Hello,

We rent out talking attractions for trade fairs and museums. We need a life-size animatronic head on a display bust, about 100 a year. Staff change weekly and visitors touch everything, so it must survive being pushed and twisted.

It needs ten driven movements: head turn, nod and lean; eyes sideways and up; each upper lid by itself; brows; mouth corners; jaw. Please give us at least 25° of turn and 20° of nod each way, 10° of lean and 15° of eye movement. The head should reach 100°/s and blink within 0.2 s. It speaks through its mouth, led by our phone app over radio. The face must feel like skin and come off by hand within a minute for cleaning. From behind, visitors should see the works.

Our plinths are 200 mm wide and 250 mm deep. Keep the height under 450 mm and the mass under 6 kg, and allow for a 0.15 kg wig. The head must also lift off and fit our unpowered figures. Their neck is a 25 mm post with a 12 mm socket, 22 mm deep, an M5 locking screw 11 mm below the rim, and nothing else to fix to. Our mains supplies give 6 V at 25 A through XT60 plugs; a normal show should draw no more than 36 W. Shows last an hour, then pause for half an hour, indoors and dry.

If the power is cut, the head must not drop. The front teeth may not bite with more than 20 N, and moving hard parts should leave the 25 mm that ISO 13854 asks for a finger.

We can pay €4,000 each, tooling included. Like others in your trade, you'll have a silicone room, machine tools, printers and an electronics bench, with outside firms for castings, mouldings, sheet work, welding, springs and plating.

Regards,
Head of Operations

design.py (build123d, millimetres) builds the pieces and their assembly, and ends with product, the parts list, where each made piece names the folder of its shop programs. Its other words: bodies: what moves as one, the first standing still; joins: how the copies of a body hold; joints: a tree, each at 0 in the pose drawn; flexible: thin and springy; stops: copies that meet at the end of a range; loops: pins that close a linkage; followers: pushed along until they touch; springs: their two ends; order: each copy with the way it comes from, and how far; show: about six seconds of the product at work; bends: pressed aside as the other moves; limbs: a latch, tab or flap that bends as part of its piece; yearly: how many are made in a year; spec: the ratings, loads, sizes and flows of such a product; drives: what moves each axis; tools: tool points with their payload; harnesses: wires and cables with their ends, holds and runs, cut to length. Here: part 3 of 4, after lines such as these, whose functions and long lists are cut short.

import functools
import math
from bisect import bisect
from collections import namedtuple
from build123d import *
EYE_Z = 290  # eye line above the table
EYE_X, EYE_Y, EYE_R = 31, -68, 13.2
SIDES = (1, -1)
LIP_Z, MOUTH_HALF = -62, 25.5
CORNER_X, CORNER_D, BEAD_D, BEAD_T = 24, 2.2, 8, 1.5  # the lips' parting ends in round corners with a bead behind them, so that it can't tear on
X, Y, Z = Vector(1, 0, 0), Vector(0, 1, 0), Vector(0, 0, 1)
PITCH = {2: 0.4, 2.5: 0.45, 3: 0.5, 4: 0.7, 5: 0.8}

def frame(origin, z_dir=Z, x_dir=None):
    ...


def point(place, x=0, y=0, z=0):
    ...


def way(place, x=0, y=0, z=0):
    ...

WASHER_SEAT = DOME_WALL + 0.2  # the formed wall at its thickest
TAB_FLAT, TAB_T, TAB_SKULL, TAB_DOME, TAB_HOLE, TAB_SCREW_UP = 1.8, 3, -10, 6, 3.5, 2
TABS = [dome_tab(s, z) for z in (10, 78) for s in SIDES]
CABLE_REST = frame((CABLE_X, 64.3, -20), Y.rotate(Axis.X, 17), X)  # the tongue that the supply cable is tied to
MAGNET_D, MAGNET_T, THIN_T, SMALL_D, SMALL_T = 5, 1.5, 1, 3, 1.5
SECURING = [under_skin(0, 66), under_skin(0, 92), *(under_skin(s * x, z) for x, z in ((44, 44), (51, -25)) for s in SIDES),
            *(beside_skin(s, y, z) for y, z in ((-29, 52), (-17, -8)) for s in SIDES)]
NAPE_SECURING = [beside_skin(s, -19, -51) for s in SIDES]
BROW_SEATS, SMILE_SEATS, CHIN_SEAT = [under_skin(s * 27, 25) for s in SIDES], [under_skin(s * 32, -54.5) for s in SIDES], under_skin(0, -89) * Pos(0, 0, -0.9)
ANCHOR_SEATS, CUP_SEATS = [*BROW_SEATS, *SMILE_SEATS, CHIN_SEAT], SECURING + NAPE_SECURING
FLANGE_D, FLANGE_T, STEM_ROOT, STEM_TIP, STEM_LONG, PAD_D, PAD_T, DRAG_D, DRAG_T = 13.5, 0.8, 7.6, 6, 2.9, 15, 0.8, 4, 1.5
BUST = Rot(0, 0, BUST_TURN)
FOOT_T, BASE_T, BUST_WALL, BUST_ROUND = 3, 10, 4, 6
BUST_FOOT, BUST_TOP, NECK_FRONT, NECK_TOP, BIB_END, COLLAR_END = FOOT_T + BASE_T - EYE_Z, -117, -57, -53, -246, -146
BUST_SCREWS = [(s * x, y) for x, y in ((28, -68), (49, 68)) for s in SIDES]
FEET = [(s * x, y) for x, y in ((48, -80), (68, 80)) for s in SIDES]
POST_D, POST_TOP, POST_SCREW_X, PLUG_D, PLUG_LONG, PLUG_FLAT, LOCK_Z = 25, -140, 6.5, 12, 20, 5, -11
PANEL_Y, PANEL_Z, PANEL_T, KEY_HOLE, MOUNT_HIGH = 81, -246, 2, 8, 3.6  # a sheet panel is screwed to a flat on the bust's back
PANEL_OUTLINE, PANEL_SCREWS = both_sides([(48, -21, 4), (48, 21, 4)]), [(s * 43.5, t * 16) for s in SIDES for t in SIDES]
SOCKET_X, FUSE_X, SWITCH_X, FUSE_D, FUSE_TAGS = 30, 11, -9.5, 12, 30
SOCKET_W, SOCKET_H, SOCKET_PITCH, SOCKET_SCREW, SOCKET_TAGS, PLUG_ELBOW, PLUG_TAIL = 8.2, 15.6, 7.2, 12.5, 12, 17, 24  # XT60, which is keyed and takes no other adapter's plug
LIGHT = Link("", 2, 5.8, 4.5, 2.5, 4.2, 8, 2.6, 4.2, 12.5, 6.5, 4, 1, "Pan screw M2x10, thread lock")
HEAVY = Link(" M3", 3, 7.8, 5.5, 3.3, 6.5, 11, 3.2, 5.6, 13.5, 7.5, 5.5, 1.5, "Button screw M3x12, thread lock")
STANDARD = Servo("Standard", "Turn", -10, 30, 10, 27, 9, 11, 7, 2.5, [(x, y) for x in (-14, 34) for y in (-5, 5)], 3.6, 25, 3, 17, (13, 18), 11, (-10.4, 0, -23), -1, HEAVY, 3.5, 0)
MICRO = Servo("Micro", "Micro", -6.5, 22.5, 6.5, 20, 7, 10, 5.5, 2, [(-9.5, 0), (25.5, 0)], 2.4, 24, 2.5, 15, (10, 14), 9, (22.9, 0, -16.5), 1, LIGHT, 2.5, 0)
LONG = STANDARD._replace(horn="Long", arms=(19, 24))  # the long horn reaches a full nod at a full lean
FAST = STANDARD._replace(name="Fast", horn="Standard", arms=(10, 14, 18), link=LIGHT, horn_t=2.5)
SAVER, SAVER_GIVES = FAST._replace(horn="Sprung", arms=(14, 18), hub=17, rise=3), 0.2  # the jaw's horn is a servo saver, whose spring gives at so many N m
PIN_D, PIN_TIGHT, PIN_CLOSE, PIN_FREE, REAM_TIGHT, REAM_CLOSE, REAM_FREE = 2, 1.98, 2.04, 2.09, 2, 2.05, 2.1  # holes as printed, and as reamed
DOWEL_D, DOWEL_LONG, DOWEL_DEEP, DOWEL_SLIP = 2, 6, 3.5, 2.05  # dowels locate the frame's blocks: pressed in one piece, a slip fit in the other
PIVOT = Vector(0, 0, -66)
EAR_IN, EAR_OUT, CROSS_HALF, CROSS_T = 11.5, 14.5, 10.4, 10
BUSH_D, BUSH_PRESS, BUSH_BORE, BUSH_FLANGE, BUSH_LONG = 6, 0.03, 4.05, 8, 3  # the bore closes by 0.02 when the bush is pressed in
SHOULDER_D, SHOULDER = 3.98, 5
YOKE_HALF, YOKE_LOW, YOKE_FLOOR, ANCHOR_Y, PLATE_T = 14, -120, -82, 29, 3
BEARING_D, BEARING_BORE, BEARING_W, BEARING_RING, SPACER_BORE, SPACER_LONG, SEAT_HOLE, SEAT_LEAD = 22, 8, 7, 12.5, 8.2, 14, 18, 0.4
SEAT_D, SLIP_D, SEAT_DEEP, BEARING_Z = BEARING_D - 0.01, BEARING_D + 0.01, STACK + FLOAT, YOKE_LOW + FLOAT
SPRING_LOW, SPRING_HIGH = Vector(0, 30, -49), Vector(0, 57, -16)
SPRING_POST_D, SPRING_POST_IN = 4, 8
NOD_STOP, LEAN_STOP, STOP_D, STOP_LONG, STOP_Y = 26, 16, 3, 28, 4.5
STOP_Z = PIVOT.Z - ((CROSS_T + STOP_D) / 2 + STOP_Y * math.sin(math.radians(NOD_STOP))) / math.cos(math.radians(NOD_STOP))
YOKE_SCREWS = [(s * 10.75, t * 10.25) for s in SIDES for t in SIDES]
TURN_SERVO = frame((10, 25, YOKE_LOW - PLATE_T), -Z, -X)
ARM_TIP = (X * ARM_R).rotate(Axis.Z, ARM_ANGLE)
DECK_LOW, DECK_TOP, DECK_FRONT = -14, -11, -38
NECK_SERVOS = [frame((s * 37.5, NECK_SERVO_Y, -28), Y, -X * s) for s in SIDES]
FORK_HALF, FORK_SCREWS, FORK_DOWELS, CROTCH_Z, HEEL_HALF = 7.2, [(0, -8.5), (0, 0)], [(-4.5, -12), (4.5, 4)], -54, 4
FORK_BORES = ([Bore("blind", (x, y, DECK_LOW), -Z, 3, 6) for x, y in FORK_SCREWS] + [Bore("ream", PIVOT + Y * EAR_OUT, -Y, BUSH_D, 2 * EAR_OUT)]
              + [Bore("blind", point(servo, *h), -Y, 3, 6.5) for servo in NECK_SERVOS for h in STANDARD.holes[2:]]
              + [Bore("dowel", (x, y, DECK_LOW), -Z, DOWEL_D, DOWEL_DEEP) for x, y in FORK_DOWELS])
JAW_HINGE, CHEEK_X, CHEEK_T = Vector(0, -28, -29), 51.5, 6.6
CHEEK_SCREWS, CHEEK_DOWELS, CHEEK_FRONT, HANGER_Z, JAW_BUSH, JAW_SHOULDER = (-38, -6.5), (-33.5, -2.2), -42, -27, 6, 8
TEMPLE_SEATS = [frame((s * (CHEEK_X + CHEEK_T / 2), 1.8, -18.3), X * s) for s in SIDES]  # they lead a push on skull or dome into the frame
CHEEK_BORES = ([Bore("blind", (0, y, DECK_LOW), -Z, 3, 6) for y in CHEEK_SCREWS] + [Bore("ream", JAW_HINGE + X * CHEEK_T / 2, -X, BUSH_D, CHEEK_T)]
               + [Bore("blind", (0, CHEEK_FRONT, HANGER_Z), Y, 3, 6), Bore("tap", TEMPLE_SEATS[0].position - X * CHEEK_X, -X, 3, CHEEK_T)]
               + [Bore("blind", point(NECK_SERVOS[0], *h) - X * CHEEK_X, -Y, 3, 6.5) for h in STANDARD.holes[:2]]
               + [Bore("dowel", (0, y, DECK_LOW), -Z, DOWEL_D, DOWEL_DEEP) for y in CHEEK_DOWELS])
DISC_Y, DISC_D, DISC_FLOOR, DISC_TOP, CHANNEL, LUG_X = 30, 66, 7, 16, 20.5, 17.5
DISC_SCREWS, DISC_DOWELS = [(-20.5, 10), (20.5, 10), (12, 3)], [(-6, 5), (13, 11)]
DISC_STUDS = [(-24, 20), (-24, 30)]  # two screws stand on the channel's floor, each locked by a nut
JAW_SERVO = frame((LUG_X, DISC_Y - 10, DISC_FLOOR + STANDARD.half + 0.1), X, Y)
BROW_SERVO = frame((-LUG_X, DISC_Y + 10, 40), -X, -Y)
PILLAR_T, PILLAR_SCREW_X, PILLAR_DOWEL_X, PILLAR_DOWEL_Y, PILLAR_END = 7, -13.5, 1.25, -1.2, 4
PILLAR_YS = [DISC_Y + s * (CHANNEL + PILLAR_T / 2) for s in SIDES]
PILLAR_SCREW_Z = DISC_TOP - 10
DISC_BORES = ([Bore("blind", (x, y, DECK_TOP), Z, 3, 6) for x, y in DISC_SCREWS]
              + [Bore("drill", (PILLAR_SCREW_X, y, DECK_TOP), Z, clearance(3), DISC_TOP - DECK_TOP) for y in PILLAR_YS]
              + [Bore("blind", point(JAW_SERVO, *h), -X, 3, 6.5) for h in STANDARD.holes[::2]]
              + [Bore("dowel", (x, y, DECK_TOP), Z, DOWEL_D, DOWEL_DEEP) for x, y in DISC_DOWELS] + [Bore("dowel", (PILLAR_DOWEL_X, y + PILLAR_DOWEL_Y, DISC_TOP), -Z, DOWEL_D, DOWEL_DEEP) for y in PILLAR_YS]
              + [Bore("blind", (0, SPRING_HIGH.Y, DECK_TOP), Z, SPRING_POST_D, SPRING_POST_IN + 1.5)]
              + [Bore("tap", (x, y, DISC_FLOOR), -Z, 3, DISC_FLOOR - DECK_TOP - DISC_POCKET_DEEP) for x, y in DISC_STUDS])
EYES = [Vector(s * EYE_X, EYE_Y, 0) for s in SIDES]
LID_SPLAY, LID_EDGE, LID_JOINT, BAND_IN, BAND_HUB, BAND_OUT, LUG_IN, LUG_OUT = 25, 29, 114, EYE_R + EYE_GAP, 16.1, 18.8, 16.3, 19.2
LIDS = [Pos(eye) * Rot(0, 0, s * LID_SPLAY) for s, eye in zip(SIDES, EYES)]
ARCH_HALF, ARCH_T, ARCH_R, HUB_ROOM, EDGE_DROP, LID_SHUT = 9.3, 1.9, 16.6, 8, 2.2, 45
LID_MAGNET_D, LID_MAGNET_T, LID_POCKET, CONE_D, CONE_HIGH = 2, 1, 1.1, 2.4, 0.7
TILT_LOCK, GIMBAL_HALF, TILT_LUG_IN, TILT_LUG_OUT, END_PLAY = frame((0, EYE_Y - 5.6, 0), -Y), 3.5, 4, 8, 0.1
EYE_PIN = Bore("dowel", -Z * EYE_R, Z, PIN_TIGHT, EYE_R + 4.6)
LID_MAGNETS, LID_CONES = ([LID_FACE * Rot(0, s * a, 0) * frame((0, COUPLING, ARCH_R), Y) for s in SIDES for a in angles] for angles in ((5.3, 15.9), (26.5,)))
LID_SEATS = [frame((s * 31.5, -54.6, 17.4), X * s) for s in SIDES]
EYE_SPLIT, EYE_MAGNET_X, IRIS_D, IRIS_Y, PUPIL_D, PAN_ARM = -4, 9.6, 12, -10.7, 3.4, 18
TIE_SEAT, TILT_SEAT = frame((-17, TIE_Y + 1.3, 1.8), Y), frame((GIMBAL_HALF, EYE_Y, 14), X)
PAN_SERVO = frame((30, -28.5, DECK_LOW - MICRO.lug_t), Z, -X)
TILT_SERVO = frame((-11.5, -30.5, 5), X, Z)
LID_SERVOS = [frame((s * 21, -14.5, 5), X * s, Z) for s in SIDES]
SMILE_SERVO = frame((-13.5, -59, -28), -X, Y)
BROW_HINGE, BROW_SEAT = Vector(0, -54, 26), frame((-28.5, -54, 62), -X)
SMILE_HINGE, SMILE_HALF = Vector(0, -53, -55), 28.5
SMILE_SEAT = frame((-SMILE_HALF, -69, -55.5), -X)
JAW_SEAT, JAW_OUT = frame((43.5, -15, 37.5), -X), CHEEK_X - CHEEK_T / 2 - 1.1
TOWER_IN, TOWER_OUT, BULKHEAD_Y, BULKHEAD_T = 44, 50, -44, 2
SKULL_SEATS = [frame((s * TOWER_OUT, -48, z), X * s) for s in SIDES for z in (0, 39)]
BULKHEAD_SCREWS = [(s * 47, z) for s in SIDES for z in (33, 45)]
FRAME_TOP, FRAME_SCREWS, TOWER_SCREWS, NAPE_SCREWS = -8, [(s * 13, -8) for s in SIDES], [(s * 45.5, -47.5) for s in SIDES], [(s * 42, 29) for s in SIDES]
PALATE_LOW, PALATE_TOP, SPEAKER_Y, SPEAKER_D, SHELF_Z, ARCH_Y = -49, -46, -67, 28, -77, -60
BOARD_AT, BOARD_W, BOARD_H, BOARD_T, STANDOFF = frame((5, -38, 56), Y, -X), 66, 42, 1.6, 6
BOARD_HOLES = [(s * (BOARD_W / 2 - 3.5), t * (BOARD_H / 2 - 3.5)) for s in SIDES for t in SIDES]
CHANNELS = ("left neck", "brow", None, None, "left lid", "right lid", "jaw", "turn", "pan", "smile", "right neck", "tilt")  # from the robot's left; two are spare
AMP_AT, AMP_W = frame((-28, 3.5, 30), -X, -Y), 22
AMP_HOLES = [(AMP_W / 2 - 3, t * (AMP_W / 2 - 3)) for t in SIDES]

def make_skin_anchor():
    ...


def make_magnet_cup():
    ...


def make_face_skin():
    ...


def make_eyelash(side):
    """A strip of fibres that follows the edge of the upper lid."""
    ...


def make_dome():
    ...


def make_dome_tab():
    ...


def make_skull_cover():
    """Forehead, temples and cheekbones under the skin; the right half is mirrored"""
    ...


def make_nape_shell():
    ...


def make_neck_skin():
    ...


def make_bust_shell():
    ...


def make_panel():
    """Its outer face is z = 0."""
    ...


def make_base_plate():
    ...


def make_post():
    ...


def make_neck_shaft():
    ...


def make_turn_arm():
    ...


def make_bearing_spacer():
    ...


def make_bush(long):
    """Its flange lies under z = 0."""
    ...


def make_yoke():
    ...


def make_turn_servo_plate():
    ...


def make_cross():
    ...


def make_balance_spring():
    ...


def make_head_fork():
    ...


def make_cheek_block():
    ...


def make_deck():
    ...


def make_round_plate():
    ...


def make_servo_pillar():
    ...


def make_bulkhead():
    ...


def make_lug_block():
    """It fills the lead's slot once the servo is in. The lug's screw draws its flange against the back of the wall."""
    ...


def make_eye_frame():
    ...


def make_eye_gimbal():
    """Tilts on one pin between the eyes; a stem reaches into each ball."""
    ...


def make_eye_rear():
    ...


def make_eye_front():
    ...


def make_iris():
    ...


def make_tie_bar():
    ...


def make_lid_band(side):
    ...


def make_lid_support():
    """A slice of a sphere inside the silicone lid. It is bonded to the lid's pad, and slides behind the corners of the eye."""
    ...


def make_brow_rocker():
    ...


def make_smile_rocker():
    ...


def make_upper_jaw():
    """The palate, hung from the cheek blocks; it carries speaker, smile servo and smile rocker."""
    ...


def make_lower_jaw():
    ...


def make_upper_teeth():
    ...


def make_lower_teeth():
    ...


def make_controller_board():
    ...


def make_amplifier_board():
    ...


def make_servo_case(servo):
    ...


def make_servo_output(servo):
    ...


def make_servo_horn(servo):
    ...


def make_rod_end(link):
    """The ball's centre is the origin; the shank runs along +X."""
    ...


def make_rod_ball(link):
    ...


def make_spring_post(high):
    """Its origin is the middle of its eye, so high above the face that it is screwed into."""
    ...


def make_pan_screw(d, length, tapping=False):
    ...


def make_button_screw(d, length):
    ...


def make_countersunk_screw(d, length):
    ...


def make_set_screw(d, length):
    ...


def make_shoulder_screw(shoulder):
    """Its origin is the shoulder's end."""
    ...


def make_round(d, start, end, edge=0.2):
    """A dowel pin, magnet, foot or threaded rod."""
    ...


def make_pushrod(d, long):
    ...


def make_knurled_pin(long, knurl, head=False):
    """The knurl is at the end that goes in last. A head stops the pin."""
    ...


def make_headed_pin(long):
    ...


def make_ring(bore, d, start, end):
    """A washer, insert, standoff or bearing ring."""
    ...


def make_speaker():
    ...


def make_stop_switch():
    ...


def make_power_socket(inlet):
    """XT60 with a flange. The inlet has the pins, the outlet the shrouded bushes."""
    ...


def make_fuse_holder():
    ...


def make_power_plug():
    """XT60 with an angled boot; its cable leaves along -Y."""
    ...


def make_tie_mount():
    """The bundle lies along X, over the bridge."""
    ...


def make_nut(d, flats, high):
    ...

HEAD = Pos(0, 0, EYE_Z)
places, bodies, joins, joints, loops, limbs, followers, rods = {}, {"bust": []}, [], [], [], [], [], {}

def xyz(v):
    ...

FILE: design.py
def above_table(*at):
    return xyz(Vector(*at) + Z * EYE_Z)


def copy_of(piece, place, body):
    places.setdefault(piece, []).append(HEAD * place)
    bodies.setdefault(body, []).append(name := f"{piece}-{len(places[piece])}")
    return name


def hinge(name, on, moves, at, axis, *limits, **more):
    joints.append({"name": name, "type": "hinge", "on": on, "moves": moves, "at": above_table(at), "axis": xyz(axis), **({"range": limits} if limits else {}), **more})


def skin_follows(name, joint, driver, carried, *corners, **how):
    """The part of the face between two corners goes with a driven joint, and with it what is fast in it."""
    driven = next(j for j in joints if j["name"] == joint)
    box = [xyz(map(pick, *corners)) for pick in (min, max)]
    limbs.append({"name": name, "of": "Face skin-1", "box": box, "at": driven["at"], "axis": driven["axis"], "range": [driven["range"][0] - 1, driven["range"][1] + 1], "with": carried})
    followers.append({"joint": name, "between": [carried[0], driver], **(how or {"pushed": True})})


class Bench(list):
    """The steps of one sub-assembly. A copy comes along its own Z unless a way or a path is given."""

    def put(self, names, come=None, travel=0):
        moves = {"path": [xyz(m) for m in come]} if isinstance(come, list) else {"from": xyz(come), "travel": travel} if self else {}
        self.append({"put": names, **moves})

    def fit(self, piece, place=Pos(), body="head", come=None, travel=25, **held):
        name = copy_of(piece, place, body)
        self.put([name], way(place, z=1) if come is None else come, travel)
        joins.extend([name, other, how] for how, other in held.items())
        return name

    def fit_all(self, piece, spots, body="head", **how):
        return [self.fit(piece, place, body, **how) for place in spots]

    def dowels(self, into, bores, place=Pos()):
        self.fit_all("Dowel 2x6", [place * frame(Vector(b.at) + b.along * b.depth, -b.along) for b in bores if b.kind == "dowel"], travel=10, press=into)

    def mount(self, name, bench, come, travel=0):
        self.append({"group": name, "steps": bench})
        self.put(["@" + name], come, travel)

    def servo(self, name, servo, place, on, screw, holes=None, come=None, slotted=False):
        pair = [copy_of(f"{servo.name} servo", place, on), copy_of(f"{servo.name} servo output", horns[name], f"{name} horn")]
        self.put(pair, come or way(place, z=1), 45)
        if slotted:
            self.fit("Lug block", place, on, [way(place, z=-5), way(place, x=30)])
        self.fit_all(screw, holes or [place * Pos(x, y, servo.lug_t) for x, y in servo.holes], on)
        hinge(f"{name} servo", on, f"{name} horn", place.position, way(place, z=1))
        servos[name] = pair

    def horn(self, name, servo, come=None):
        self.fit(f"{servo.horn} servo horn", horns[name], f"{name} horn", come)
        self.fit("Pan screw M2.5x6, thread lock" if servo is MICRO else "Button screw M3x6, thread lock", horns[name] * Pos(0, 0, servo.horn_z), f"{name} horn")

    def pushrod(self, name, piece, servo, seat, body, come):
        """A rod from the servo's horn to a seat on a body. Gives the place and the body of each ball's screw."""
        link = servo.link
        ends = [(horns[name] * Pos(servo.arms[-1], 0, servo.horn_z + servo.rise + link.up), f"{name} horn"), (seat * Pos(0, 0, link.up), body)]
        a, b = (place.position for place, _ in ends)
        along, own, bench = (b - a).normalized(), f"{name} rod", Bench()
        long = round((b - a).length - 2 * link.gap)
        rods[piece] = link.d, long
        bench.fit(piece, frame((a + b + along * long) / 2, along), own)
        for (place, carrier_body), inward in zip(ends, (along, -along)):
            axis = way(place, z=1)
            eye = frame(place.position, axis - inward * axis.dot(inward), inward)
            bench.fit("Lock nut" + link.size, frame(place.position + inward * link.long, inward, way(eye, y=1)), own, -inward, 12)
            bench.put([copy_of("Rod end" + link.size, eye, own), copy_of("Rod end ball" + link.size, place, carrier_body)], -inward, 12)
        self.mount(own, bench, come, 30)
        joints.append({"name": own, "type": "ball", "on": f"{name} horn", "moves": own, "at": above_table(a), "axis": xyz(along)})
        loops.append({"between": [own, body], "type": "ball", "at": above_table(b), "axis": xyz(way(seat, z=1))})
        return [(place * Pos(0, 0, link.top), carrier_body) for place, carrier_body in ends]

    def link(self, name, piece, servo, *seat):
        for place, body in self.pushrod(name, piece, servo, *seat):
            self.fit(servo.link.screw, place, body, travel=12)


servos, LEANING = {}, Z.rotate(Axis.X, -24)  # lid and jaw horns stand about upright at mid travel
horns = {name: frame(place.position, way(place, z=1), toward) for name, place, toward in (
    ("turn", TURN_SERVO, X), ("left neck", NECK_SERVOS[0], -X), ("right neck", NECK_SERVOS[1], X), ("pan", PAN_SERVO, -Y), ("tilt", TILT_SERVO, Z),
    ("left lid", LID_SERVOS[0], LEANING), ("right lid", LID_SERVOS[1], LEANING), ("brow", BROW_SERVO, Z), ("smile", SMILE_SERVO, -Y), ("jaw", JAW_SERVO, LEANING))}
HANDS = ("left", "right")

hinge("neck turn", "bust", "yoke", (0, 0, YOKE_LOW + SEAT_DEEP), Z, -35, 30)  # 30 degrees or more to each side of the bust's front
hinge("neck nod", "yoke", "cross", PIVOT, X, -NOD_STOP, NOD_STOP)
hinge("neck lean", "cross", "head", PIVOT, Y, -LEAN_STOP, LEAN_STOP)
hinge("eye tilt", "head", "gimbal", (0, EYE_Y, 0), X, -20, 20)
hinge("eye pan", "gimbal", "left eye", EYES[0], Z, -22.5, 22.5)
hinge("right eye pin", "gimbal", "right eye", EYES[1], Z)
hinge("tie bar pin", "left eye", "tie bar", EYES[0] + Y * PAN_ARM + Z * 3, Z)
loops.append({"between": ["tie bar", "right eye"], "at": above_table(EYES[1] + Y * PAN_ARM + Z * 3), "axis": xyz(Z)})
for hand, lid in zip(HANDS, LIDS):  # the band pushes the support and its silicone lid shut, and four pairs of magnets draw them open
    hinge(f"{hand} lid", "head", f"{hand} lid band", lid.position, way(lid, x=1), 0, LID_SHUT)
hinge("brows", "head", "brow rocker", BROW_HINGE, -X, -6, 8)
hinge("smile", "head", "smile rocker", SMILE_HINGE, -X, -10, 18)
hinge("jaw", "head", "lower jaw", JAW_HINGE, X, 0, 12)

# Bust
order, shell, panel = Bench(), Bench(), Bench()
BASE, POST = BUST * Pos(0, 0, BUST_FOOT - BASE_T), BUST * Pos(0, 0, POST_TOP)
PANEL = BUST * frame((0, PANEL_Y + PANEL_T, PANEL_Z), Y, X)
INLET, FUSE, SWITCH, OUTLET = (PANEL * Pos(x, 0) for x in (SOCKET_X, FUSE_X, SWITCH_X, -SOCKET_X))
order.fit("Base plate", BASE, "bust")
order.fit("Post", POST, "bust")
order.fit_all("Countersunk screw M5x16", [BASE * frame((s * POST_SCREW_X, 0, 0), -Z) for s in SIDES], "bust")
shell.fit("Bust shell", BUST, "bust")
shell.fit_all("Insert M3", [BUST * frame((x, y, BUST_FOOT), -Z) for x, y in BUST_SCREWS], "bust", press="Bust shell-1")
shell.fit_all("Insert M3", [PANEL * Pos(u, v, -PANEL_T) for u, v in PANEL_SCREWS], "bust", press="Bust shell-1")
panel.fit("Panel", PANEL, "bust")
panel.fit("Fuse holder", FUSE, "bust", travel=40)
panel.fit("Fuse holder nut", FUSE * frame((0, 0, -PANEL_T), -Z, Y), "bust", travel=40)
panel.fit("Stop switch", SWITCH, "bust", snap="Panel-1")
for piece, place in (("Power inlet", INLET), ("Power outlet", OUTLET)):
    panel.fit(piece, place, "bust")
    panel.fit_all("Button screw M2.5x6", [place * Pos(0, s * SOCKET_SCREW, 2.5) for s in SIDES], "bust")
shell.mount("panel", panel, way(PANEL, z=1), 70)
shell.fit_all("Button screw M3x6", [PANEL * Pos(u, v) for u, v in PANEL_SCREWS], "bust")
order.mount("bust", shell, Z, 150)
order.fit_all("Countersunk screw M3x14", [BASE * frame((x, y, 0), -Z) for x, y in BUST_SCREWS], "bust")
order.fit_all("Rubber foot", [BASE * Pos(x, y) for x, y in FEET], "bust", come=-Z, glue="Base plate-1")
order.fit("Neck skin", BUST, "bust", travel=150, snap="Bust shell-1")

# Neck
neck, SCREW = Bench(), "Button screw M3x8"
neck.fit("Yoke", body="yoke")
for lift in (BEARING_W + SPACER_LONG, 0):
    seat = Pos(0, 0, BEARING_Z + lift)
    neck.put([outer := copy_of("Bearing outer ring", seat, "yoke"), copy_of("Bearing inner ring", seat, "bust")], -Z, 35)
    if lift:
        joins.append([outer, "Yoke-1", "press"])
        neck.fit("Bearing spacer", Pos(0, 0, BEARING_Z + BEARING_W), "bust", -Z)
neck.fit("Turn servo plate", body="yoke", come=-Z)
neck.fit_all(SCREW, [frame((x, y, YOKE_LOW - PLATE_T), -Z) for x, y in YOKE_SCREWS], "yoke")
neck.fit("Neck shaft", POST, "bust", -Z, 40)
neck.fit("Washer M5", Pos(0, 0, YOKE_LOW + SEAT_DEEP), "bust", travel=40)
neck.fit("Button screw M5x10, thread lock", Pos(0, 0, YOKE_LOW + SEAT_DEEP + 1), "bust", travel=45)
neck.servo("turn", STANDARD, TURN_SERVO, "yoke", "Button screw M3x6", come=Y)
neck.fit("Turn arm", POST, "bust", -Z, glue="Neck shaft-1")  # the flat carries the torque; retaining compound takes up its play
neck.horn("turn", STANDARD)
neck.link("turn", "Turn pushrod", STANDARD, POST * frame(ARM_TIP, -Z), "bust", -Z)
for s in SIDES:
    neck.fit("Neck bush", frame(PIVOT + X * s * EAR_IN, X * s), "yoke", [-X * s * 5, Z * 20], press="Yoke-1")
neck.fit("Tie mount", frame((EAR_OUT, 2, -97), X, Z), "yoke", glue="Yoke-1")
neck.fit_all("Stop pin", [frame((-STOP_LONG / 2, s * STOP_Y, STOP_Z), X) for s in SIDES], "yoke", travel=35, press="Yoke-1")
neck.fit("Cross", Pos(PIVOT), "cross")
neck.fit_all("Neck shoulder screw, thread lock", [frame(PIVOT + X * s * CROSS_HALF, X * s) for s in SIDES], "cross")

# Eye unit
eyes, tie = Bench(), Bench()
eyes.fit("Eye frame")
eyes.fit_all("Insert M3", SKULL_SEATS + [frame((x, y, DECK_TOP), -Z) for x, y in FRAME_SCREWS + TOWER_SCREWS], press="Eye frame-1")
eyes.fit("Eye gimbal", body="gimbal", travel=60)
eyes.fit_all("Insert M2", [TILT_SEAT, TILT_LOCK], "gimbal", press="Eye gimbal-1")
eyes.fit("Pin 2x16", frame((TILT_LUG_OUT + END_PLAY / 2, EYE_Y, 0), X), "gimbal", [X * 18, Z * 55])
eyes.fit("Set screw M2, thread lock", frame((0, EYE_Y - PIN_D / 2 - 4, 0), -Y), "gimbal")
tie.fit("Insert M2", TIE_SEAT, "tie bar", press=tie.fit("Tie bar", body="tie bar"))
pan_screw, tie_screw = tie.pushrod("pan", "Pan pushrod", MICRO, TIE_SEAT, "tie bar", Y)
tie.fit("Pan screw M2x10, thread lock", *tie_screw, travel=12)
eyes.mount("tie bar", tie, Z, 55)
for hand, eye, lid in zip(HANDS, EYES, LIDS):
    own, front = f"{hand} eye", Bench()
    rear = eyes.fit("Eye rear half", Pos(eye), own, way(lid, y=-1), 40)
    eyes.fit("Knurled pin 2x16", frame(eye + EYE_PIN.at + Z * (EYE_PIN.depth - 16), -Z), own, press=rear)
    spots = [eye + Vector(s * EYE_MAGNET_X, EYE_SPLIT) for s in SIDES]
    pairs = eyes.fit_all("Small magnet", [frame(at, Y) for at in spots], own, come=-Y, glue=rear)
    white = front.fit("Eye front half", Pos(eye), own)
    front.fit("Iris", Pos(eye), own, -Y, glue=white)
    for at, mate in zip(spots, pairs):
        front.fit("Small magnet", frame(at, -Y), own, Y, glue=white, magnet=mate)
    eyes.mount(f"{own} front", front, [-Y * 1.5, way(lid, y=-30)])
eyes.fit_all("Knurled pin 2x6", [Pos(eye + Y * PAN_ARM + Z * 6.1) for eye in EYES], "tie bar", press="Tie bar-1")
eyes.servo("tilt", MICRO, TILT_SERVO, "head", "Tapping screw", come=[X * 22, Z * 60], slotted=True)
eyes.horn("tilt", MICRO)
eyes.link("tilt", "Tilt pushrod", MICRO, TILT_SEAT, "gimbal", Z)
for s, hand, lid, seat, servo in zip(SIDES, HANDS, LIDS, LID_SEATS, LID_SERVOS):
    own, band = f"{hand} lid band", Bench()
    arch = band.fit(f"{hand.title()} lid band", lid, own)
    band.fit("Insert M2", seat, own, press=arch)
    for magnet in LID_MAGNETS:
        band.fit("Lid magnet", lid * magnet * Pos(0, 0, LID_POCKET - LID_MAGNET_T), own, way(lid * magnet, z=-1), glue=arch)
    eyes.mount(own, band, Z, 55)
    for t in SIDES:
        out = way(lid, x=t)
        eyes.fit("Knurled pin 2x5 with head", frame(point(lid, t * LUG_OUT), out), come=[out * 5.3, way(lid, y=-20)], press="Eye frame-1")
    eyes.servo(f"{hand} lid", MICRO, servo, "head", "Tapping screw", slotted=True)
    eyes.horn(f"{hand} lid", MICRO)
    eyes.link(f"{hand} lid", "Lid pushrod", MICRO, seat, own, [X * s * 2.5, Z * 40])
eyes.fit("Brow rocker", body="brow rocker", travel=35)
eyes.fit_all("Knurled pin 2x10", [frame(BROW_HINGE + X * s * TOWER_OUT, X * s) for s in SIDES], press="Eye frame-1")  # 2 mm stand out for pliers
eyes.fit("Insert M2", BROW_SEAT, "brow rocker", press="Brow rocker-1")
SUNK, NOTCH = Pos(0, 0, -THIN_T - MAGNET_T), Pos(0, 0, -STEM_LONG - DRAG_T)
eyes.fit_all("Anchor magnet", [seat * NOTCH for seat in BROW_SEATS], "brow rocker", glue="Brow rocker-1")

# Mouth
mouth, jaw = Bench(), Bench()
mouth.fit("Upper jaw")
mouth.fit("Upper teeth", come=-Z, glue="Upper jaw-1")
mouth.fit("Speaker", Pos(0, SPEAKER_Y, PALATE_TOP), come=[Z * 2.5, -Y * 45], glue="Upper jaw-1")
mouth.servo("smile", MICRO, SMILE_SERVO, "head", "Tapping screw", come=Z)
mouth.horn("smile", MICRO)
mouth.fit("Smile rocker", body="smile rocker", come=-Z)
mouth.fit_all("Knurled pin 2x10", [frame(SMILE_HINGE + X * s * (SMILE_HALF + 6.2), X * s) for s in SIDES], press="Upper jaw-1")
mouth.fit("Insert M2", SMILE_SEAT, "smile rocker", press="Smile rocker-1")
mouth.fit_all("Anchor magnet", [seat * NOTCH for seat in SMILE_SEATS], "smile rocker", glue="Smile rocker-1")
mouth.link("smile", "Smile pushrod", MICRO._replace(arms=MICRO.arms[:1]), SMILE_SEAT, "smile rocker", -X)  # in the horn's inner hole
JAW_HUBS = [frame(JAW_HINGE + X * s * JAW_OUT, X * s) for s in SIDES]
jaw.fit("Lower jaw", body="lower jaw")
jaw.fit("Lower teeth", body="lower jaw", come=Y + Z, glue="Lower jaw-1")
jaw.fit_all("Insert M3", JAW_HUBS, "lower jaw", press="Lower jaw-1")
jaw.fit("Insert M2", JAW_SEAT, "lower jaw", press="Lower jaw-1")
chin_magnet = jaw.fit("Anchor magnet", CHIN_SEAT * NOTCH, "lower jaw", glue="Lower jaw-1")

# Frame
head, servo_block, bulkhead, nape, skull, face = (Bench() for _ in range(6))
head.dowels(head.fit("Head fork"), FORK_BORES)
for s in SIDES:
    head.fit("Neck bush", frame(PIVOT + Y * s * EAR_IN, Y * s), come=[-Y * s * 5, X * 20], press="Head fork-1")
head.fit("Deck")
head.fit_all("Countersunk screw M3x8", [Pos(x, y, DECK_TOP) for x, y in FORK_SCREWS])
head.fit_all("Tie mount", [frame((-24, -29, DECK_LOW), -Z, -X), *(frame((s * 40, 3, DECK_TOP), Z, -X * s) for s in SIDES)], glue="Deck-1")
servo_block.dowels(servo_block.fit("Round plate"), DISC_BORES)
servo_block.fit("Short spring post, thread lock", frame(SPRING_HIGH, -Z, X))
for x, y in DISC_STUDS:
    servo_block.fit("Lock nut M3", Pos(x, y, DISC_FLOOR))
    servo_block.fit(SCREW, Pos(x, y, DISC_FLOOR + 4))
servo_block.fit_all("Servo pillar", [Pos(0, y) for y in PILLAR_YS])
servo_block.fit_all("Button screw M3x16", [frame((PILLAR_SCREW_X, y, PILLAR_SCREW_Z), -Z) for y in PILLAR_YS], travel=40)
for name, place, kind, used in (("jaw", JAW_SERVO, SAVER, FAST.holes[::2]), ("brow", BROW_SERVO, FAST, FAST.holes)):
    servo_block.servo(name, FAST, place, "head", SCREW, [place * Pos(x, y, FAST.lug_t) for x, y in used])
    servo_block.horn(name, kind)
head.mount("servo block", servo_block, Z, 20)
head.fit_all(SCREW, [frame((x, y, DECK_LOW), -Z) for x, y in DISC_SCREWS])
head.servo("pan", MICRO, PAN_SERVO, "head", "Pan screw M2x5", [PAN_SERVO * frame((x, y, 0), -Z) for x, y in MICRO.holes], [-Z * 70])
head.horn("pan", MICRO)
head.mount("eye unit", eyes, Z, 90)
head.fit_all("Button screw M3x6", [frame((x, y, DECK_LOW), -Z) for x, y in FRAME_SCREWS + TOWER_SCREWS])
head.fit("Pan screw M2x10, thread lock", *pan_screw)
bulkhead.fit("Bulkhead")
bulkhead.fit_all("Standoff", [BOARD_AT * Pos(u, v, -STANDOFF) for u, v in BOARD_HOLES], come=-Y, press="Bulkhead-1")
bulkhead.fit("Controller board", BOARD_AT)
bulkhead.fit_all("Button screw M2.5x6", [BOARD_AT * Pos(u, v, BOARD_T) for u, v in BOARD_HOLES])  # an angled key reaches them in the finished head
head.mount("bulkhead", bulkhead, Z, 50)
head.fit_all("Tapping screw", [frame((x, BULKHEAD_Y + BULKHEAD_T, z), Y) for x, z in BULKHEAD_SCREWS])
head.mount("neck", neck, -Z, 30)
head.fit_all("Neck shoulder screw, thread lock", [frame(PIVOT + Y * s * CROSS_HALF, Y * s) for s in SIDES], "cross")
head.fit("Long spring post, thread lock", Pos(SPRING_LOW), "yoke", [Z * 9, Y * 50])
head.mount("lower jaw", jaw, [X * 14, -Y * 90])
for s, hand, hub, servo in zip(SIDES, HANDS, JAW_HUBS, NECK_SERVOS):
    cheek = Bench()
    cheek_block = cheek.fit("Cheek block", Pos(s * CHEEK_X, 0))
    cheek.fit("Jaw bush", hub * Pos(0, 0, 1.1), come=-X * s, press=cheek_block)
    cheek.dowels(cheek_block, CHEEK_BORES, Pos(s * CHEEK_X, 0))
    head.mount(f"{hand} cheek", cheek, [-Z * 3, X * s * 20])
    head.fit_all(SCREW, [Pos(s * CHEEK_X, y, DECK_TOP) for y in CHEEK_SCREWS])
    head.fit("Jaw shoulder screw, thread lock", hub, "lower jaw")
    head.servo(f"{hand} neck", STANDARD, servo, "head", SCREW)
    head.horn(f"{hand} neck", LONG)
    head.link(f"{hand} neck", "Neck pushrod", LONG, frame((s * EAR_OUT, ANCHOR_Y, PIVOT.Z), X * s), "yoke", Y)
head.fit("Balance spring", frame(SPRING_LOW, SPRING_HIGH - SPRING_LOW), come=Y - Z, travel=40)
head.fit("Tie mount", frame((14, -15, NECK_SERVOS[0].position.Z - STANDARD.half), -Z, -Y), glue=servos["left neck"][0], travel=8)
head.mount("mouth", mouth, -Y, 70)
head.fit_all(SCREW, [frame((s * CHEEK_X, CHEEK_FRONT - 3, HANGER_Z), -Y) for s in SIDES])
head.fit("Amplifier board", AMP_AT, come=[-X * 2, Z * 50])
head.fit_all("Tapping screw", [AMP_AT * Pos(u, v, BOARD_T) for u, v in AMP_HOLES])
nape.fit("Nape shell")
nape.fit_all("Insert M3", [Pos(x, y, DECK_LOW) for x, y in NAPE_SCREWS], press="Nape shell-1")
nape_magnets = nape.fit_all("Magnet", [seat * SUNK for seat in NAPE_SECURING], glue="Nape shell-1")
head.mount("nape", nape, Y, 110)
head.fit_all(SCREW, [Pos(x, y, DECK_TOP) for x, y in NAPE_SCREWS])
head.link("jaw", "Jaw pushrod", SAVER, JAW_SEAT, "lower jaw", Z)
head.link("brow", "Brow pushrod", FAST, BROW_SEAT, "brow rocker", -X)

# Covers and face
skull.fit("Skull cover")
securing = skull.fit_all("Magnet", [seat * SUNK for seat in SECURING], glue="Skull cover-1")
for tab in TABS:
    skull.fit("Dome tab", tab, come=way(tab, z=-1))
    skull.fit("Countersunk screw M3x5", tab * Pos(TAB_SKULL, 0, TAB_SCREW_UP))
head.mount("skull", skull, -Y, 130)
head.fit_all("Countersunk screw M3x8", [seat * Pos(0, 0, 4) for seat in SKULL_SEATS + TEMPLE_SEATS])
order.mount("head", head, [Z * 21, -Y * 9, Z * 100])
order.fit("Set screw", POST * frame((0, PLUG_FLAT + 8, LOCK_Z), Y), "bust", travel=90)
order.fit("Power plug", OUTLET, "bust", press="Power outlet-1")  # its slit pins hold it, and it pulls out by hand
# The face is moulded over its primed cups and anchors. Lid supports and lashes are bonded to it with silicone adhesive over primer, and come off with it.
stems = [copy_of("Skin anchor", seat, "head") for seat in ANCHOR_SEATS]
cups = [copy_of("Magnet cup", seat, "head") for seat in CUP_SEATS]
face.put(stems + cups)
face.append({"put": [copy_of("Face skin", Pos(), "head")], "in_place": "poured"})
joins.extend(["Face skin-1", name, "overmould"] for name in stems + cups)
for cup, seat, mate in zip(cups, CUP_SEATS, securing + nape_magnets):
    face.fit("Thin magnet", seat * Pos(0, 0, -THIN_T), come=way(seat, z=-1), glue=cup, magnet=mate)
anchors = [[stem, face.fit("Anchor magnet", seat * Pos(0, 0, -STEM_LONG), come=way(seat, z=-1), glue=stem)] for stem, seat in zip(stems, ANCHOR_SEATS)]
skin_follows("chin", "jaw", chin_magnet, anchors[-1][::-1], (-CORNER_X, -110, -110), (CORNER_X, -40, LIP_Z - 0.3), toward=1)
for k, (s, hand, lid) in enumerate(zip(SIDES, HANDS, LIDS)):
    for name, joint, rocker, n in (("brow", "brows", "Brow rocker-1", k), ("mouth corner", "smile", "Smile rocker-1", k + 2)):
        middle, half = point(ANCHOR_SEATS[n], 0, FLANGE_D / 2 - 0.5, -PAD_T), Vector(1, 1, 2)
        skin_follows(f"{hand} {name}", joint, rocker, anchors[n], middle - half, middle + half)
    # The support is bonded from inside while the face lies open on the bench; a jig that copies the two bands places it.
    support = Bench()
    carried = [support.fit("Lid support", lid, glue="Face skin-1")]
    carried += support.fit_all("Lid magnet", [lid * magnet * Pos(0, 0, -LID_POCKET) for magnet in LID_MAGNETS], glue=carried[0])
    face.mount(f"{hand} lid support", support, Y, 110)
    carried.append(face.fit(f"{hand.title()} eyelash", come=-Y, glue="Face skin-1"))
    skin_follows(f"{hand} eyelid", f"{hand} lid", f"{hand.title()} lid band-1", carried, (s * 22.5, -90, 1.8), (s * 41.5, -75, 9.5), toward=-1)
order.mount("face", face, -Y, 140)
order.fit("Dome", come=Y + Z, travel=130)
for tab in TABS:
    order.fit("Washer M3", tab * Pos(TAB_DOME, 0, WASHER_SEAT))
    order.fit("Pan screw M3x5", tab * Pos(TAB_DOME, 0, WASHER_SEAT + 0.5))


# ---------------------------------------------------------------- wiring
# 6 V, 25 A from a mains supply, which is left out: it bears all ten servos' starting current at once, and is three times what opens a fuse.
# Inlet, slow 8 A fuse, stop switch and outlet in the bust, then the braided cable to J13 and the controller's own fuse, which guards the head on a doll.
# On the XT60s and on J13, an XT30, pole 1 is minus and lies at the chamfered end; pole 2, at the square end, is plus.
# The stop switch cuts this rail, and so every drive. Each servo has its own driver and potentiometer, and a lead to one of J1 to J12:
# a pulse from the radio module, and 6 V through a resettable fuse: 1.1 A on AWG26, 0.75 A on a micro servo's AWG28 (2.5 A for a moment at stall).
# 3.3 V, 0.5 A: the controller's regulator, for the radio module. 5 V, 0.5 A: the amplifier's regulator, fed from J14, for the speaker.

def end(on, by, at, out, row, **more):
    return {"on": on, "by": by, "at": above_table(at), "out": xyz(out), "row": xyz(row), **more}


def socket(ref, board="Controller"):
    return {"board": f"{board} board-1", "ref": ref}


def tied(number, bundle):
    mount = places["Tie mount"][number - 1]
    return {"tie": f"Tie mount-{number}", "at": xyz(point(mount, z=MOUNT_HIGH + bundle / 2)), "along": xyz(way(mount, x=1))}


def breakout(at, along):
    return {"at": above_table(at), "along": xyz(Vector(along).normalized())}


def run(*via, **more):
    return {"via": [above_table(v) if isinstance(v, tuple) else v for v in via], **more}


def leads(title, names, runs, holds=None, ends=None, wires=()):
    """The leads of some servos, each from its case to its channel."""
    ends, wires = dict(ends or {}), list(wires)
    for name in names:
        case, k = servos[name][0], CHANNELS.index(name) + 1
        piece, number = case.rsplit("-", 1)
        servo, place = MICRO if piece.startswith("Micro") else STANDARD, HEAD.inverse() * places[piece][int(number) - 1]
        ends |= {name: end(case, "lead", point(place, *servo.lead), way(place, x=servo.lead_way), way(place, y=1), pitch=1.1),
                 f"J{k}": {**socket(f"J{k}"), "keyed": "numbered sleeve"}}  # marked, not keyed; with 6 V on the middle pin a reversed plug does no harm
        wires += [[net, f"{name}.{pin}", f"J{k}.{pin}", f"AWG{26 if servo is STANDARD else 28} {colour} silicone", amps]
                  for pin, (net, colour, amps) in enumerate(((f"S{k}", "yellow", 0.01), (f"VS{k}", "red", 0.6), ("GND", "brown", 0.6)), 1)]
    return {"name": title, "after": "@brow rod", "ends": ends, "holds": holds or {}, "runs": runs, "wires": wires}


harnesses = [
    {"name": "Bust", "after": "Power outlet-1",
     "ends": {**{name: end(f"Power {name}-1", "solder", point(place, z=-SOCKET_TAGS), way(place, z=-1), Z, pitch=SOCKET_PITCH) for name, place in (("inlet", INLET), ("outlet", OUTLET))},
              **{name: end("Fuse holder-1", "solder", point(FUSE, 0, s * 3, -FUSE_TAGS), way(PANEL, z=-1), X) for name, s in (("fuse in", 1), ("fuse out", -1))},
              **{name: end("Stop switch-1", "spade 4.8", point(SWITCH, s * 3.5, 0, -17.1), way(PANEL, z=-1), Z) for name, s in (("switch in", 1), ("switch out", -1))}},
     "runs": [run("inlet", 55, (27, 36, PANEL_Z - 4), "fuse in"), run("fuse out", 42, (5, 34, PANEL_Z + 3), "switch in"), run("switch out", 52, (-18, 42, PANEL_Z), "outlet"),
              run("inlet", 96, (4, 46, PANEL_Z + 13), "outlet")],
     "wires": [["SUPPLY", "inlet.2", "fuse in.1", "AWG16 red silicone", 6], ["FUSED", "fuse out.1", "switch in.1", "AWG18 red silicone", 6],
               ["VIN", "switch out.1", "outlet.2", "AWG18 red silicone", 6], ["GND", "inlet.1", "outlet.1", "AWG18 black silicone", 6]]},
    {"name": "Supply", "after": "@brow rod",
     "ends": {"board": socket("J13"),
              "plug": end("Power outlet-1", "XT60", point(OUTLET, 0, -PLUG_TAIL, PLUG_ELBOW), Z, X, drawn="Power plug-1", after="Power plug-1")},
     "holds": {"braid": breakout((-45, 38, 32), (0.15, 0.5, -0.85)), "nape": {"tie": "Nape shell-1", "at": above_table(point(CABLE_REST, 0, -7, 2.7)), "along": xyz(way(CABLE_REST, y=1))}},
     "runs": [run("board", 90, (-26, -4, 70), (-37, 14, 74), (-46, 29, 58), "braid", cover="white ties"),
              run("braid", 58, (-34, 54, 10), "nape", cover="braid"),
              run("nape", 262, (-22, 92, -70), (-22, 118, -140), "plug", cover="braid")],
     "wires": [["VIN", "plug.2", "board.2", "AWG18 red silicone", 6], ["GND", "plug.1", "board.1", "AWG18 black silicone", 6]]},
    {"name": "Amplifier link", "after": "@brow rod", "ends": {"board": socket("J14"), "amplifier": socket("J1", "Amplifier")},
     "runs": [run("board", 85, (-14, -14, 70), (-28, -4, 50), (-42, 2, 36), "amplifier")],
     "wires": [[net, f"board.{pin}", f"amplifier.{pin}", f"AWG28 {colour}", amps]
               for pin, (net, colour, amps) in enumerate((("VAMP", "red", 0.3), ("GND", "brown", 0.3), ("AUDIO", "orange", 0.01), ("AMP_ON", "yellow", 0.01)), 1)]},
    leads("Lower leads", ("turn", "pan", "smile", "right neck"),
          [run("turn", 40, (29, 16, -106), "yoke", cover="bonded"), run("yoke", 80, (24, 8, -68), (19, 4, -48), "floor", cover="bonded"),
           run("floor", 60, (2, -27, -42), (-8, -29, -28), "deck", cover="bonded"), run("pan", 36, (-5, -26, -28), "deck", cover="bonded"), run("smile", 35, (-2, -30, -22), "deck", cover="bonded"),
           run("speaker", 55, (0, -42, -40), (-6, -32, -32), "deck", cover="twisted"),
           run("deck", 65, (-45, -26, -16), (-48, -10, -5), "side"), run("right neck", 50, (-52, -16, -16), (-51, -4, -5), "side", cover="bonded"),
           run("side", 60, (-20, -1, 2), "riser"),
           *(run("riser", 28, f"J{CHANNELS.index(name) + 1}", cover="bonded") for name in ("turn", "pan", "smile", "right neck")),
           run("side", 55, (-32, 2, 6), (-44, 0, 18), "amplifier", cover="twisted")],
          {"yoke": tied(1, 2.4), "floor": tied(5, 2.4), "deck": tied(2, 3.8), "side": tied(4, 4.4), "riser": breakout((-9, -2.5, 30), Z)},
          {"speaker": end("Speaker-1", "lead", (0, SPEAKER_Y + 10, PALATE_TOP + 3), (Y + Z).normalized(), X, pitch=3), "amplifier": socket("J2", "Amplifier")},
          [["SPK_N", "amplifier.1", "speaker.1", "AWG28 black", 0.3], ["SPK_P", "amplifier.2", "speaker.2", "AWG28 red", 0.3]]),
    *(leads(f"{name.capitalize()} lead", [name], [run(name, long, *through, f"J{CHANNELS.index(name) + 1}", cover="twisted")]) for name, long, *through in (
        ("left lid", 34, (9, -7, 42)), ("right lid", 34, (3, -7, 40)), ("tilt", 50, (-26, -18, 42), (-20, -9, 46)), ("jaw", 55, (0, -2, 26), (3, -4, 42)),
        ("brow", 112, (12, 62, 34), (18, 50, 31), (18, 12, 34)))),
    leads("Left neck lead", ["left neck"], [run("left neck", 50, (52, -15, -16), (52, -4, -6), "side", 75, (27, 0, 12), (26, -3, 38), "J1", cover="bonded")], {"side": tied(3, 2.4)}),
]


def copies(piece, shape):
    return [place * shape for place in places[piece]]


if __name__ == "__main__":
    assembly = Compound(children=[
        *copies("Base plate", make_base_plate()),  # Base plate
        *copies("Post", make_post()),  # Post
        *copies("Bust shell", make_bust_shell()),  # Bust shell
        *copies("Panel", make_panel()),  # Panel
        *copies("Neck skin", make_neck_skin()),  # Neck skin
        *copies("Yoke", make_yoke()),  # Yoke
        *copies("Bearing spacer", make_bearing_spacer()),  # Bearing spacer
        *copies("Turn servo plate", make_turn_servo_plate()),  # Turn servo plate
        *copies("Neck shaft", make_neck_shaft()),  # Neck shaft
        *copies("Turn arm", make_turn_arm()),  # Turn arm
        *copies("Neck bush", make_bush(BUSH_LONG)),  # Neck bush
        *copies("Cross", make_cross()),  # Cross
        *copies("Eye frame", make_eye_frame()),  # Eye frame
        *copies("Lug block", make_lug_block()),  # Lug block
        *copies("Eye gimbal", make_eye_gimbal()),  # Eye gimbal
        *copies("Tie bar", make_tie_bar()),  # Tie bar
        *copies("Eye rear half", make_eye_rear()),  # Eye rear half
        *copies("Eye front half", make_eye_front()),  # Eye front half
        *copies("Iris", make_iris()),  # Iris
        *copies("Left lid band", make_lid_band(1)),  # Left lid band
        *copies("Lid support", make_lid_support()),  # Lid support
        *copies("Right lid band", make_lid_band(-1)),  # Right lid band
        *copies("Brow rocker", make_brow_rocker()),  # Brow rocker

        *copies("Upper jaw", make_upper_jaw()),  # Upper jaw
        *copies("Upper teeth", make_upper_teeth()),  # Upper teeth
        *copies("Smile rocker", make_smile_rocker()),  # Smile rocker
        *copies("Lower jaw", make_lower_jaw()),  # Lower jaw
        *copies("Lower teeth", make_lower_teeth()),  # Lower teeth
        *copies("Balance spring", make_balance_spring()),  # Balance spring
        *copies("Head fork", make_head_fork()),  # Head fork
        *copies("Deck", make_deck()),  # Deck
        *copies("Round plate", make_round_plate()),  # Round plate
        *copies("Servo pillar", make_servo_pillar()),  # Servo pillar
        *copies("Bulkhead", make_bulkhead()),  # Bulkhead
        *copies("Controller board", make_controller_board()),  # Controller board
        *copies("Cheek block", make_cheek_block()),  # Cheek block
        *copies("Jaw bush", make_bush(JAW_BUSH)),  # Jaw bush
        *copies("Amplifier board", make_amplifier_board()),  # Amplifier board
        *copies("Nape shell", make_nape_shell()),  # Nape shell
        *copies("Skull cover", make_skull_cover()),  # Skull cover
        *copies("Dome tab", make_dome_tab()),  # Dome tab
        *copies("Face skin", make_face_skin()),  # Face skin
        *copies("Skin anchor", make_skin_anchor()),  # Skin anchor
        *copies("Magnet cup", make_magnet_cup()),  # Magnet cup
        *copies("Dome", make_dome()),  # Dome
        *copies("Countersunk screw M5x16", make_countersunk_screw(5, 16)),  # Countersunk screw M5x16
        *copies("Insert M3", make_ring(3, 4, -4, 0)),  # Insert M3
        *copies("Stop switch", make_stop_switch()),  # Stop switch
        *copies("Power inlet", make_power_socket(inlet=True)),  # Power inlet
        *copies("Power outlet", make_power_socket(inlet=False)),  # Power outlet
        *copies("Fuse holder", make_fuse_holder()),  # Fuse holder
        *copies("Fuse holder nut", make_nut(FUSE_D, 18, 6)),  # Fuse holder nut
        *copies("Countersunk screw M3x14", make_countersunk_screw(3, 14)),  # Countersunk screw M3x14
        *copies("Rubber foot", make_round(10, -FOOT_T, 0, 0.5)),  # Rubber foot
        *copies("Bearing outer ring", make_ring(BEARING_RING + 0.1, BEARING_D, 0, BEARING_W)),  # Bearing outer ring
        *copies("Bearing inner ring", make_ring(BEARING_BORE, BEARING_RING, 0, BEARING_W)),  # Bearing inner ring
        *copies("Button screw M3x8", make_button_screw(3, 8)),  # Button screw M3x8
        *copies("Washer M5", make_ring(5.3, 10, 0, 1)),  # Washer M5
        *copies("Button screw M5x10, thread lock", make_button_screw(5, 10)),  # Button screw M5x10, thread lock
        *copies("Standard servo", make_servo_case(STANDARD)),  # Standard servo
        *copies("Standard servo output", make_servo_output(STANDARD)),  # Standard servo output
        *copies("Button screw M3x6", make_button_screw(3, 6)),  # Button screw M3x6
        *copies("Standard servo horn", make_servo_horn(FAST)),  # Standard servo horn
        *copies("Turn servo horn", make_servo_horn(STANDARD)),  # Turn servo horn
        *copies("Sprung servo horn", make_servo_horn(SAVER)),  # Sprung servo horn
        *copies("Button screw M3x6, thread lock", make_button_screw(3, 6)),  # Button screw M3x6, thread lock
        *copies("Turn pushrod", make_pushrod(*rods["Turn pushrod"])),  # Turn pushrod
        *copies("Lock nut", make_nut(LIGHT.d, LIGHT.flats, LIGHT.nut_t)),  # Lock nut
        *copies("Lock nut M3", make_nut(HEAVY.d, HEAVY.flats, HEAVY.nut_t)),  # Lock nut M3
        *copies("Rod end", make_rod_end(LIGHT)),  # Rod end
        *copies("Rod end M3", make_rod_end(HEAVY)),  # Rod end M3
        *copies("Rod end ball", make_rod_ball(LIGHT)),  # Rod end ball
        *copies("Rod end ball M3", make_rod_ball(HEAVY)),  # Rod end ball M3
        *copies("Button screw M3x12, thread lock", make_button_screw(3, 12)),  # Button screw M3x12, thread lock
        *copies("Stop pin", make_round(STOP_D, 0, STOP_LONG, 0.3)),  # Stop pin
        *copies("Dowel 2x6", make_round(DOWEL_D, 0, DOWEL_LONG)),  # Dowel 2x6
        *copies("Long spring post, thread lock", make_spring_post(SPRING_LOW.Z - YOKE_FLOOR)),  # Long spring post, thread lock
        *copies("Short spring post, thread lock", make_spring_post(DECK_TOP - SPRING_HIGH.Z)),  # Short spring post, thread lock
        *copies("Pan screw M2x10, thread lock", make_pan_screw(2, 10)),  # Pan screw M2x10, thread lock
        *copies("Tie mount", make_tie_mount()),  # Tie mount
        *copies("Neck shoulder screw, thread lock", make_shoulder_screw(SHOULDER)),  # Neck shoulder screw, thread lock
        *copies("Insert M2", make_ring(2, 3, -4, 0)),  # Insert M2
        *copies("Pin 2x16", make_headed_pin(16)),  # Pin 2x16
        *copies("Pan pushrod", make_pushrod(*rods["Pan pushrod"])),  # Pan pushrod
        *copies("Knurled pin 2x16", make_knurled_pin(16, 4)),  # Knurled pin 2x16
        *copies("Small magnet", make_round(SMALL_D, 0, SMALL_T)),  # Small magnet
        *copies("Knurled pin 2x6", make_knurled_pin(6, 1.5)),  # Knurled pin 2x6
        *copies("Micro servo", make_servo_case(MICRO)),  # Micro servo
        *copies("Micro servo output", make_servo_output(MICRO)),  # Micro servo output
        *copies("Tapping screw", make_pan_screw(2.2, 6.5, tapping=True)),  # Tapping screw
        *copies("Micro servo horn", make_servo_horn(MICRO)),  # Micro servo horn
        *copies("Pan screw M2.5x6, thread lock", make_pan_screw(2.5, 6)),  # Pan screw M2.5x6, thread lock
        *copies("Tilt pushrod", make_pushrod(*rods["Tilt pushrod"])),  # Tilt pushrod
        *copies("Knurled pin 2x5 with head", make_knurled_pin(5, 2.5, head=True)),  # Knurled pin 2x5 with head
        *copies("Lid pushrod", make_pushrod(*rods["Lid pushrod"])),  # Lid pushrod
        *copies("Knurled pin 2x10", make_knurled_pin(10, 5)),  # Knurled pin 2x10
        *copies("Thin magnet", make_round(MAGNET_D, 0, THIN_T)),  # Thin magnet
        *copies("Speaker", make_speaker()),  # Speaker
        *copies("Smile pushrod", make_pushrod(*rods["Smile pushrod"])),  # Smile pushrod
        *copies("Countersunk screw M3x8", make_countersunk_screw(3, 8)),  # Countersunk screw M3x8
        *copies("Button screw M3x16", make_button_screw(3, 16)),  # Button screw M3x16
        *copies("Fast servo", make_servo_case(FAST)),  # Fast servo
        *copies("Fast servo output", make_servo_output(FAST)),  # Fast servo output
        *copies("Pan screw M2x5", make_pan_screw(2, 5)),  # Pan screw M2x5
        *copies("Standoff", make_ring(2.5, 4.2, 0, STANDOFF)),  # Standoff
        *copies("Button screw M2.5x6", make_button_screw(2.5, 6)),  # Button screw M2.5x6
        *copies("Jaw shoulder screw, thread lock", make_shoulder_screw(JAW_SHOULDER)),  # Jaw shoulder screw, thread lock
        *copies("Long servo horn", make_servo_horn(LONG)),  # Long servo horn
        *copies("Neck pushrod", make_pushrod(*rods["Neck pushrod"])),  # Neck pushrod
        *copies("Jaw pushrod", make_pushrod(*rods["Jaw pushrod"])),  # Jaw pushrod
        *copies("Brow pushrod", make_pushrod(*rods["Brow pushrod"])),  # Brow pushrod
        *copies("Magnet", make_round(MAGNET_D, 0, MAGNET_T)),  # Magnet
        *copies("Anchor magnet", make_round(DRAG_D, 0, DRAG_T)),  # Anchor magnet
        *copies("Lid magnet", make_round(LID_MAGNET_D, 0, LID_MAGNET_T, 0.1)),  # Lid magnet
        *copies("Countersunk screw M3x5", make_countersunk_screw(3, 5)),  # Countersunk screw M3x5
        *copies("Set screw", make_set_screw(5, 8)),  # Set screw
        *copies("Set screw M2, thread lock", make_set_screw(2, 4)),  # Set screw M2, thread lock
        *copies("Power plug", make_power_plug()),  # Power plug
        *copies("Left eyelash", make_eyelash(1)),  # Left eyelash
        *copies("Right eyelash", make_eyelash(-1)),  # Right eyelash
        *copies("Washer M3", make_ring(3.2, 7, 0, 0.5)),  # Washer M3
        *copies("Pan screw M3x5", make_pan_screw(3, 5)),  # Pan screw M3x5
    ])


def made(material, finish, *names):
    return {name: {"folder": name.lower().replace(" ", "_"), "material": material, "finish": finish} for name in names}


def thread(male, d, start, end):
    return {"male": male, "d": d, "pitch": PITCH[d], "from": start, "to": end}


def servo_parts(servo, name, grams):
    top = servo.horn_z
    return {f"{servo.name} servo": {"bought": name, "finish": "black plastic", "grams": grams - 2},
            f"{servo.name} servo output": {"bought": name, "finish": "brass", "grams": 2, "threads": [thread(False, servo.screw, [0, 0, top - 1.5], [0, 0, top - 7.5])]}}


def horn(servo):
    top, d = servo.horn_z + servo.rise, servo.link.d
    kind = f"servo saver, gives at {SAVER_GIVES} N m, with horn" if servo is SAVER else "servo horn"
    return {"bought": f"{kind} {servo.teeth}T, {servo.arms[-1]} mm, M{d}", "material": "aluminium 6061-T6", "finish": "aluminium" if servo is MICRO else "#1560c8 paint",
            "threads": [thread(False, d, [r, 0, top], [r, 0, top - servo.horn_t]) for r in servo.arms]}


def link_parts(link):
    name = f"ball link M{link.d}, nylon, {link.ball} mm ball"
    return {"Rod end" + link.size: {"bought": name, "material": "PA6", "finish": "#e8e2cc plastic", "threads": [thread(False, link.d, [link.long, 0, 0], [link.gap - 1.3, 0, 0])]},
            "Rod end ball" + link.size: {"bought": name, "material": "stainless steel 304", "finish": "stainless steel"},
            "Lock nut" + link.size: {"bought": f"ISO4035 M{link.d}"}}


def spring_post(high):
    return {"bought": f"spring post with eye M{SPRING_POST_D}x{high + SPRING_POST_IN + SPRING_POST_D / 2:.0f}", "material": "stainless steel 304", "finish": "stainless steel",
            "threads": [thread(True, SPRING_POST_D, [0, 0, 1 - high], [0, 0, -high - SPRING_POST_IN])]}


def shoulder_screw(long):
    return {"bought": f"shoulder screw 4x{long}, M3", "material": "stainless steel 304", "finish": "stainless steel", "threads": [thread(True, 3, [0, 0, 0], [0, 0, -5])]}


def drive(joint, servo, rating, ratio, count=1, **more):
    """A servo's lasting torque, stall torque and speed, taken through its linkage."""
    rated, peak, speed = rating
    return {"joint": joint, "by": servos[servo], "rated": round(count * rated * ratio, 2), "peak": round(count * peak * ratio, 2), "speed": round(speed / ratio), **more}


FLESH = "#c48e68 rubber"
STRONG, QUICK, SMALL = (0.55, 1.7, 430), (0.16, 0.5, 1000), (0.12, 0.35, 430)  # N m lasting, N m at stall, degrees a second, at 6 V
NECK_SPEED = 120  # degrees a second, to be set as the controller's limit
AXES = ("neck turn", "neck nod", "neck lean", "eye pan", "eye tilt", "left lid", "right lid", "brows", "smile", "jaw")
GREETING = [
    (1.0, 24, 0, 0, 20, 0, 0, 0, 7, 0, 0),
    (0.25, 24, 0, 0, 0, 0, 45, 45, 3, 0, 0),
    (0.25, 24, 0, 0, -20, 0, 0, 0, 0, 0, 0),
    (1.2, -24, 0, 9, 12, 0, 0, 0, 0, 16, 0),
    (0.35, -12, -3, 6, 8, 0, 0, 0, 5, 8, 7),
    (0.3, -4, -3, 3, 3, 0, 0, 0, 2, 8, 1),
    (0.35, 0, -3, 0, 0, 0, 0, 0, 6, 8, 6),
    (0.7, 0, 14, 0, 0, -12, 0, 0, 0, 12, 0),
    (0.8, 0, -13, 0, 0, 12, 10, 10, -4, 0, 0),
    (0.5, 0, 0, -7, 0, 0, 45, 0, 0, 14, 0),
    (0.4, 0, 0, 0, 0, 0, 0, 0, 0, 0, 0)]
product = {
    "name": "Animatronic android head on a display bust",
    "yearly": 100,
    "pieces": {
        **made("silicone", FLESH, "Face skin", "Neck skin"),
        **made("PETG", "clear", "Dome"),
        **made("HDPE", "white plastic", "Bust shell"),
        **made("PA12", "#e4e2da plastic", "Skull cover", "Nape shell", "Eye rear half"),
        **made("PA12", "black plastic", "Eye frame", "Lug block", "Eye gimbal", "Tie bar", "Left lid band", "Right lid band", "Brow rocker", "Smile rocker", "Upper jaw"),
        **made("PA12", "#c48e68 plastic", "Lid support", "Lower jaw", "Skin anchor", "Magnet cup"),
        **made("resin", "#ebe8e0 plastic", "Eye front half", "Upper teeth", "Lower teeth"),
        **made("resin", "#2e3028 plastic", "Iris"),
        **made("aluminium 6061-T6", "aluminium", "Yoke", "Cross", "Head fork", "Cheek block", "Round plate", "Servo pillar", "Bearing spacer"),
        **made("aluminium 5052-H32", "aluminium", "Deck", "Bulkhead", "Turn servo plate", "Turn arm", "Dome tab", "Panel"),
        **made("mild steel S235", "white paint", "Base plate"),
        **made("free-cutting steel 11SMnPb30", "zinc steel", "Post"),
        **made("alloy steel 42CrMo4", "blackened steel", "Neck shaft"),
        **made("phosphor bronze", "bronze", "Neck bush", "Jaw bush"),
        **made("spring steel", "steel", "Balance spring"),
        **made("FR4", "green plastic", "Controller board"),
        **made("FR4", "blue plastic", "Amplifier board"),
        **servo_parts(STANDARD, "standard servo 6 V 1.7 N m, metal gears, potentiometer", 60),
        **servo_parts(FAST, "standard servo 6 V 0.5 N m, 0.06 s for 60 degrees, metal gears, potentiometer", 56),
        **servo_parts(MICRO, "micro servo 6 V 0.35 N m, metal gears, potentiometer", 21.9),
        **{f"{servo.horn} servo horn": horn(servo) for servo in (STANDARD, LONG, FAST, SAVER, MICRO)},
        **link_parts(LIGHT),
        **link_parts(HEAVY),
        **{piece: {"bought": f"ROD M{d}x{long}"} for piece, (d, long) in rods.items()},
        **{name: {"bought": f"{standard} {name.split()[2].strip(',')}", "finish": "stainless steel"} for name in places
           for kind, standard in (("Button screw", "ISO7380"), ("Pan screw", "ISO7045"), ("Countersunk screw", "ISO10642")) if name.startswith(kind)},
        **{name: {"bought": name.lower(), "material": "stainless steel 303", "finish": "stainless steel"} for name in places if name.startswith("Knurled pin")},
        "Pin 2x16": {"bought": "hinge pin 2x16 with head", "material": "stainless steel 303", "finish": "stainless steel"},
        "Dowel 2x6": {"bought": f"ISO2338 {DOWEL_D}x{DOWEL_LONG}"},
        "Stop pin": {"bought": f"ISO2338 {STOP_D}x{STOP_LONG}"},
        "Long spring post, thread lock": spring_post(SPRING_LOW.Z - YOKE_FLOOR),
        "Short spring post, thread lock": spring_post(DECK_TOP - SPRING_HIGH.Z),
        "Neck shoulder screw, thread lock": shoulder_screw(SHOULDER),
        "Jaw shoulder screw, thread lock": shoulder_screw(JAW_SHOULDER),
        "Tapping screw": {"bought": "TAPPING 2.2x6.5"},
        "Set screw": {"bought": "ISO4026 M5x8"},  # with a nylon patch, which locks it again after the head was off
        "Set screw M2, thread lock": {"bought": "ISO4026 M2x4"},
        "Washer M3": {"bought": "ISO7089 M3"},
        "Washer M5": {"bought": "ISO7089 M5"},
        "Insert M2": {"bought": "INSERT M2x4"},
        "Insert M3": {"bought": "INSERT M3x4"},
        "Standoff": {"bought": f"STANDOFF M2.5x{STANDOFF}"},
        "Bearing outer ring": {"bought": "BEARING 608"},
        "Bearing inner ring": {"bought": "BEARING 608"},
        "Magnet": {"bought": f"MAGNET {MAGNET_D}x{MAGNET_T}"},
        "Thin magnet": {"bought": f"MAGNET {MAGNET_D}x{THIN_T}"},
        "Anchor magnet": {"bought": f"MAGNET {DRAG_D}x{DRAG_T}"},
        "Lid magnet": {"bought": f"MAGNET {LID_MAGNET_D}x{LID_MAGNET_T}"},
        "Small magnet": {"bought": f"MAGNET {SMALL_D}x{SMALL_T}"},
        "Rubber foot": {"bought": f"FOOT 10x{FOOT_T}"},
        "Stop switch": {"bought": "SWITCH rocker"},
        "Power inlet": {"bought": "XT60 panel connector, male, 30 A", "finish": "black plastic", "grams": 6},
        "Power outlet": {"bought": "XT60 panel connector, female, 30 A", "finish": "black plastic", "grams": 6},
        "Fuse holder": {"bought": "panel fuse holder 5x20 with slow fuse 8 A", "finish": "black plastic", "grams": 7,
                        "threads": [{"male": True, "d": FUSE_D, "pitch": 1, "from": [0, 0, 0], "to": [0, 0, -11]}]},
        "Power plug": {"bought": "XT60 plug, angled, 30 A", "finish": "black plastic", "grams": 7},
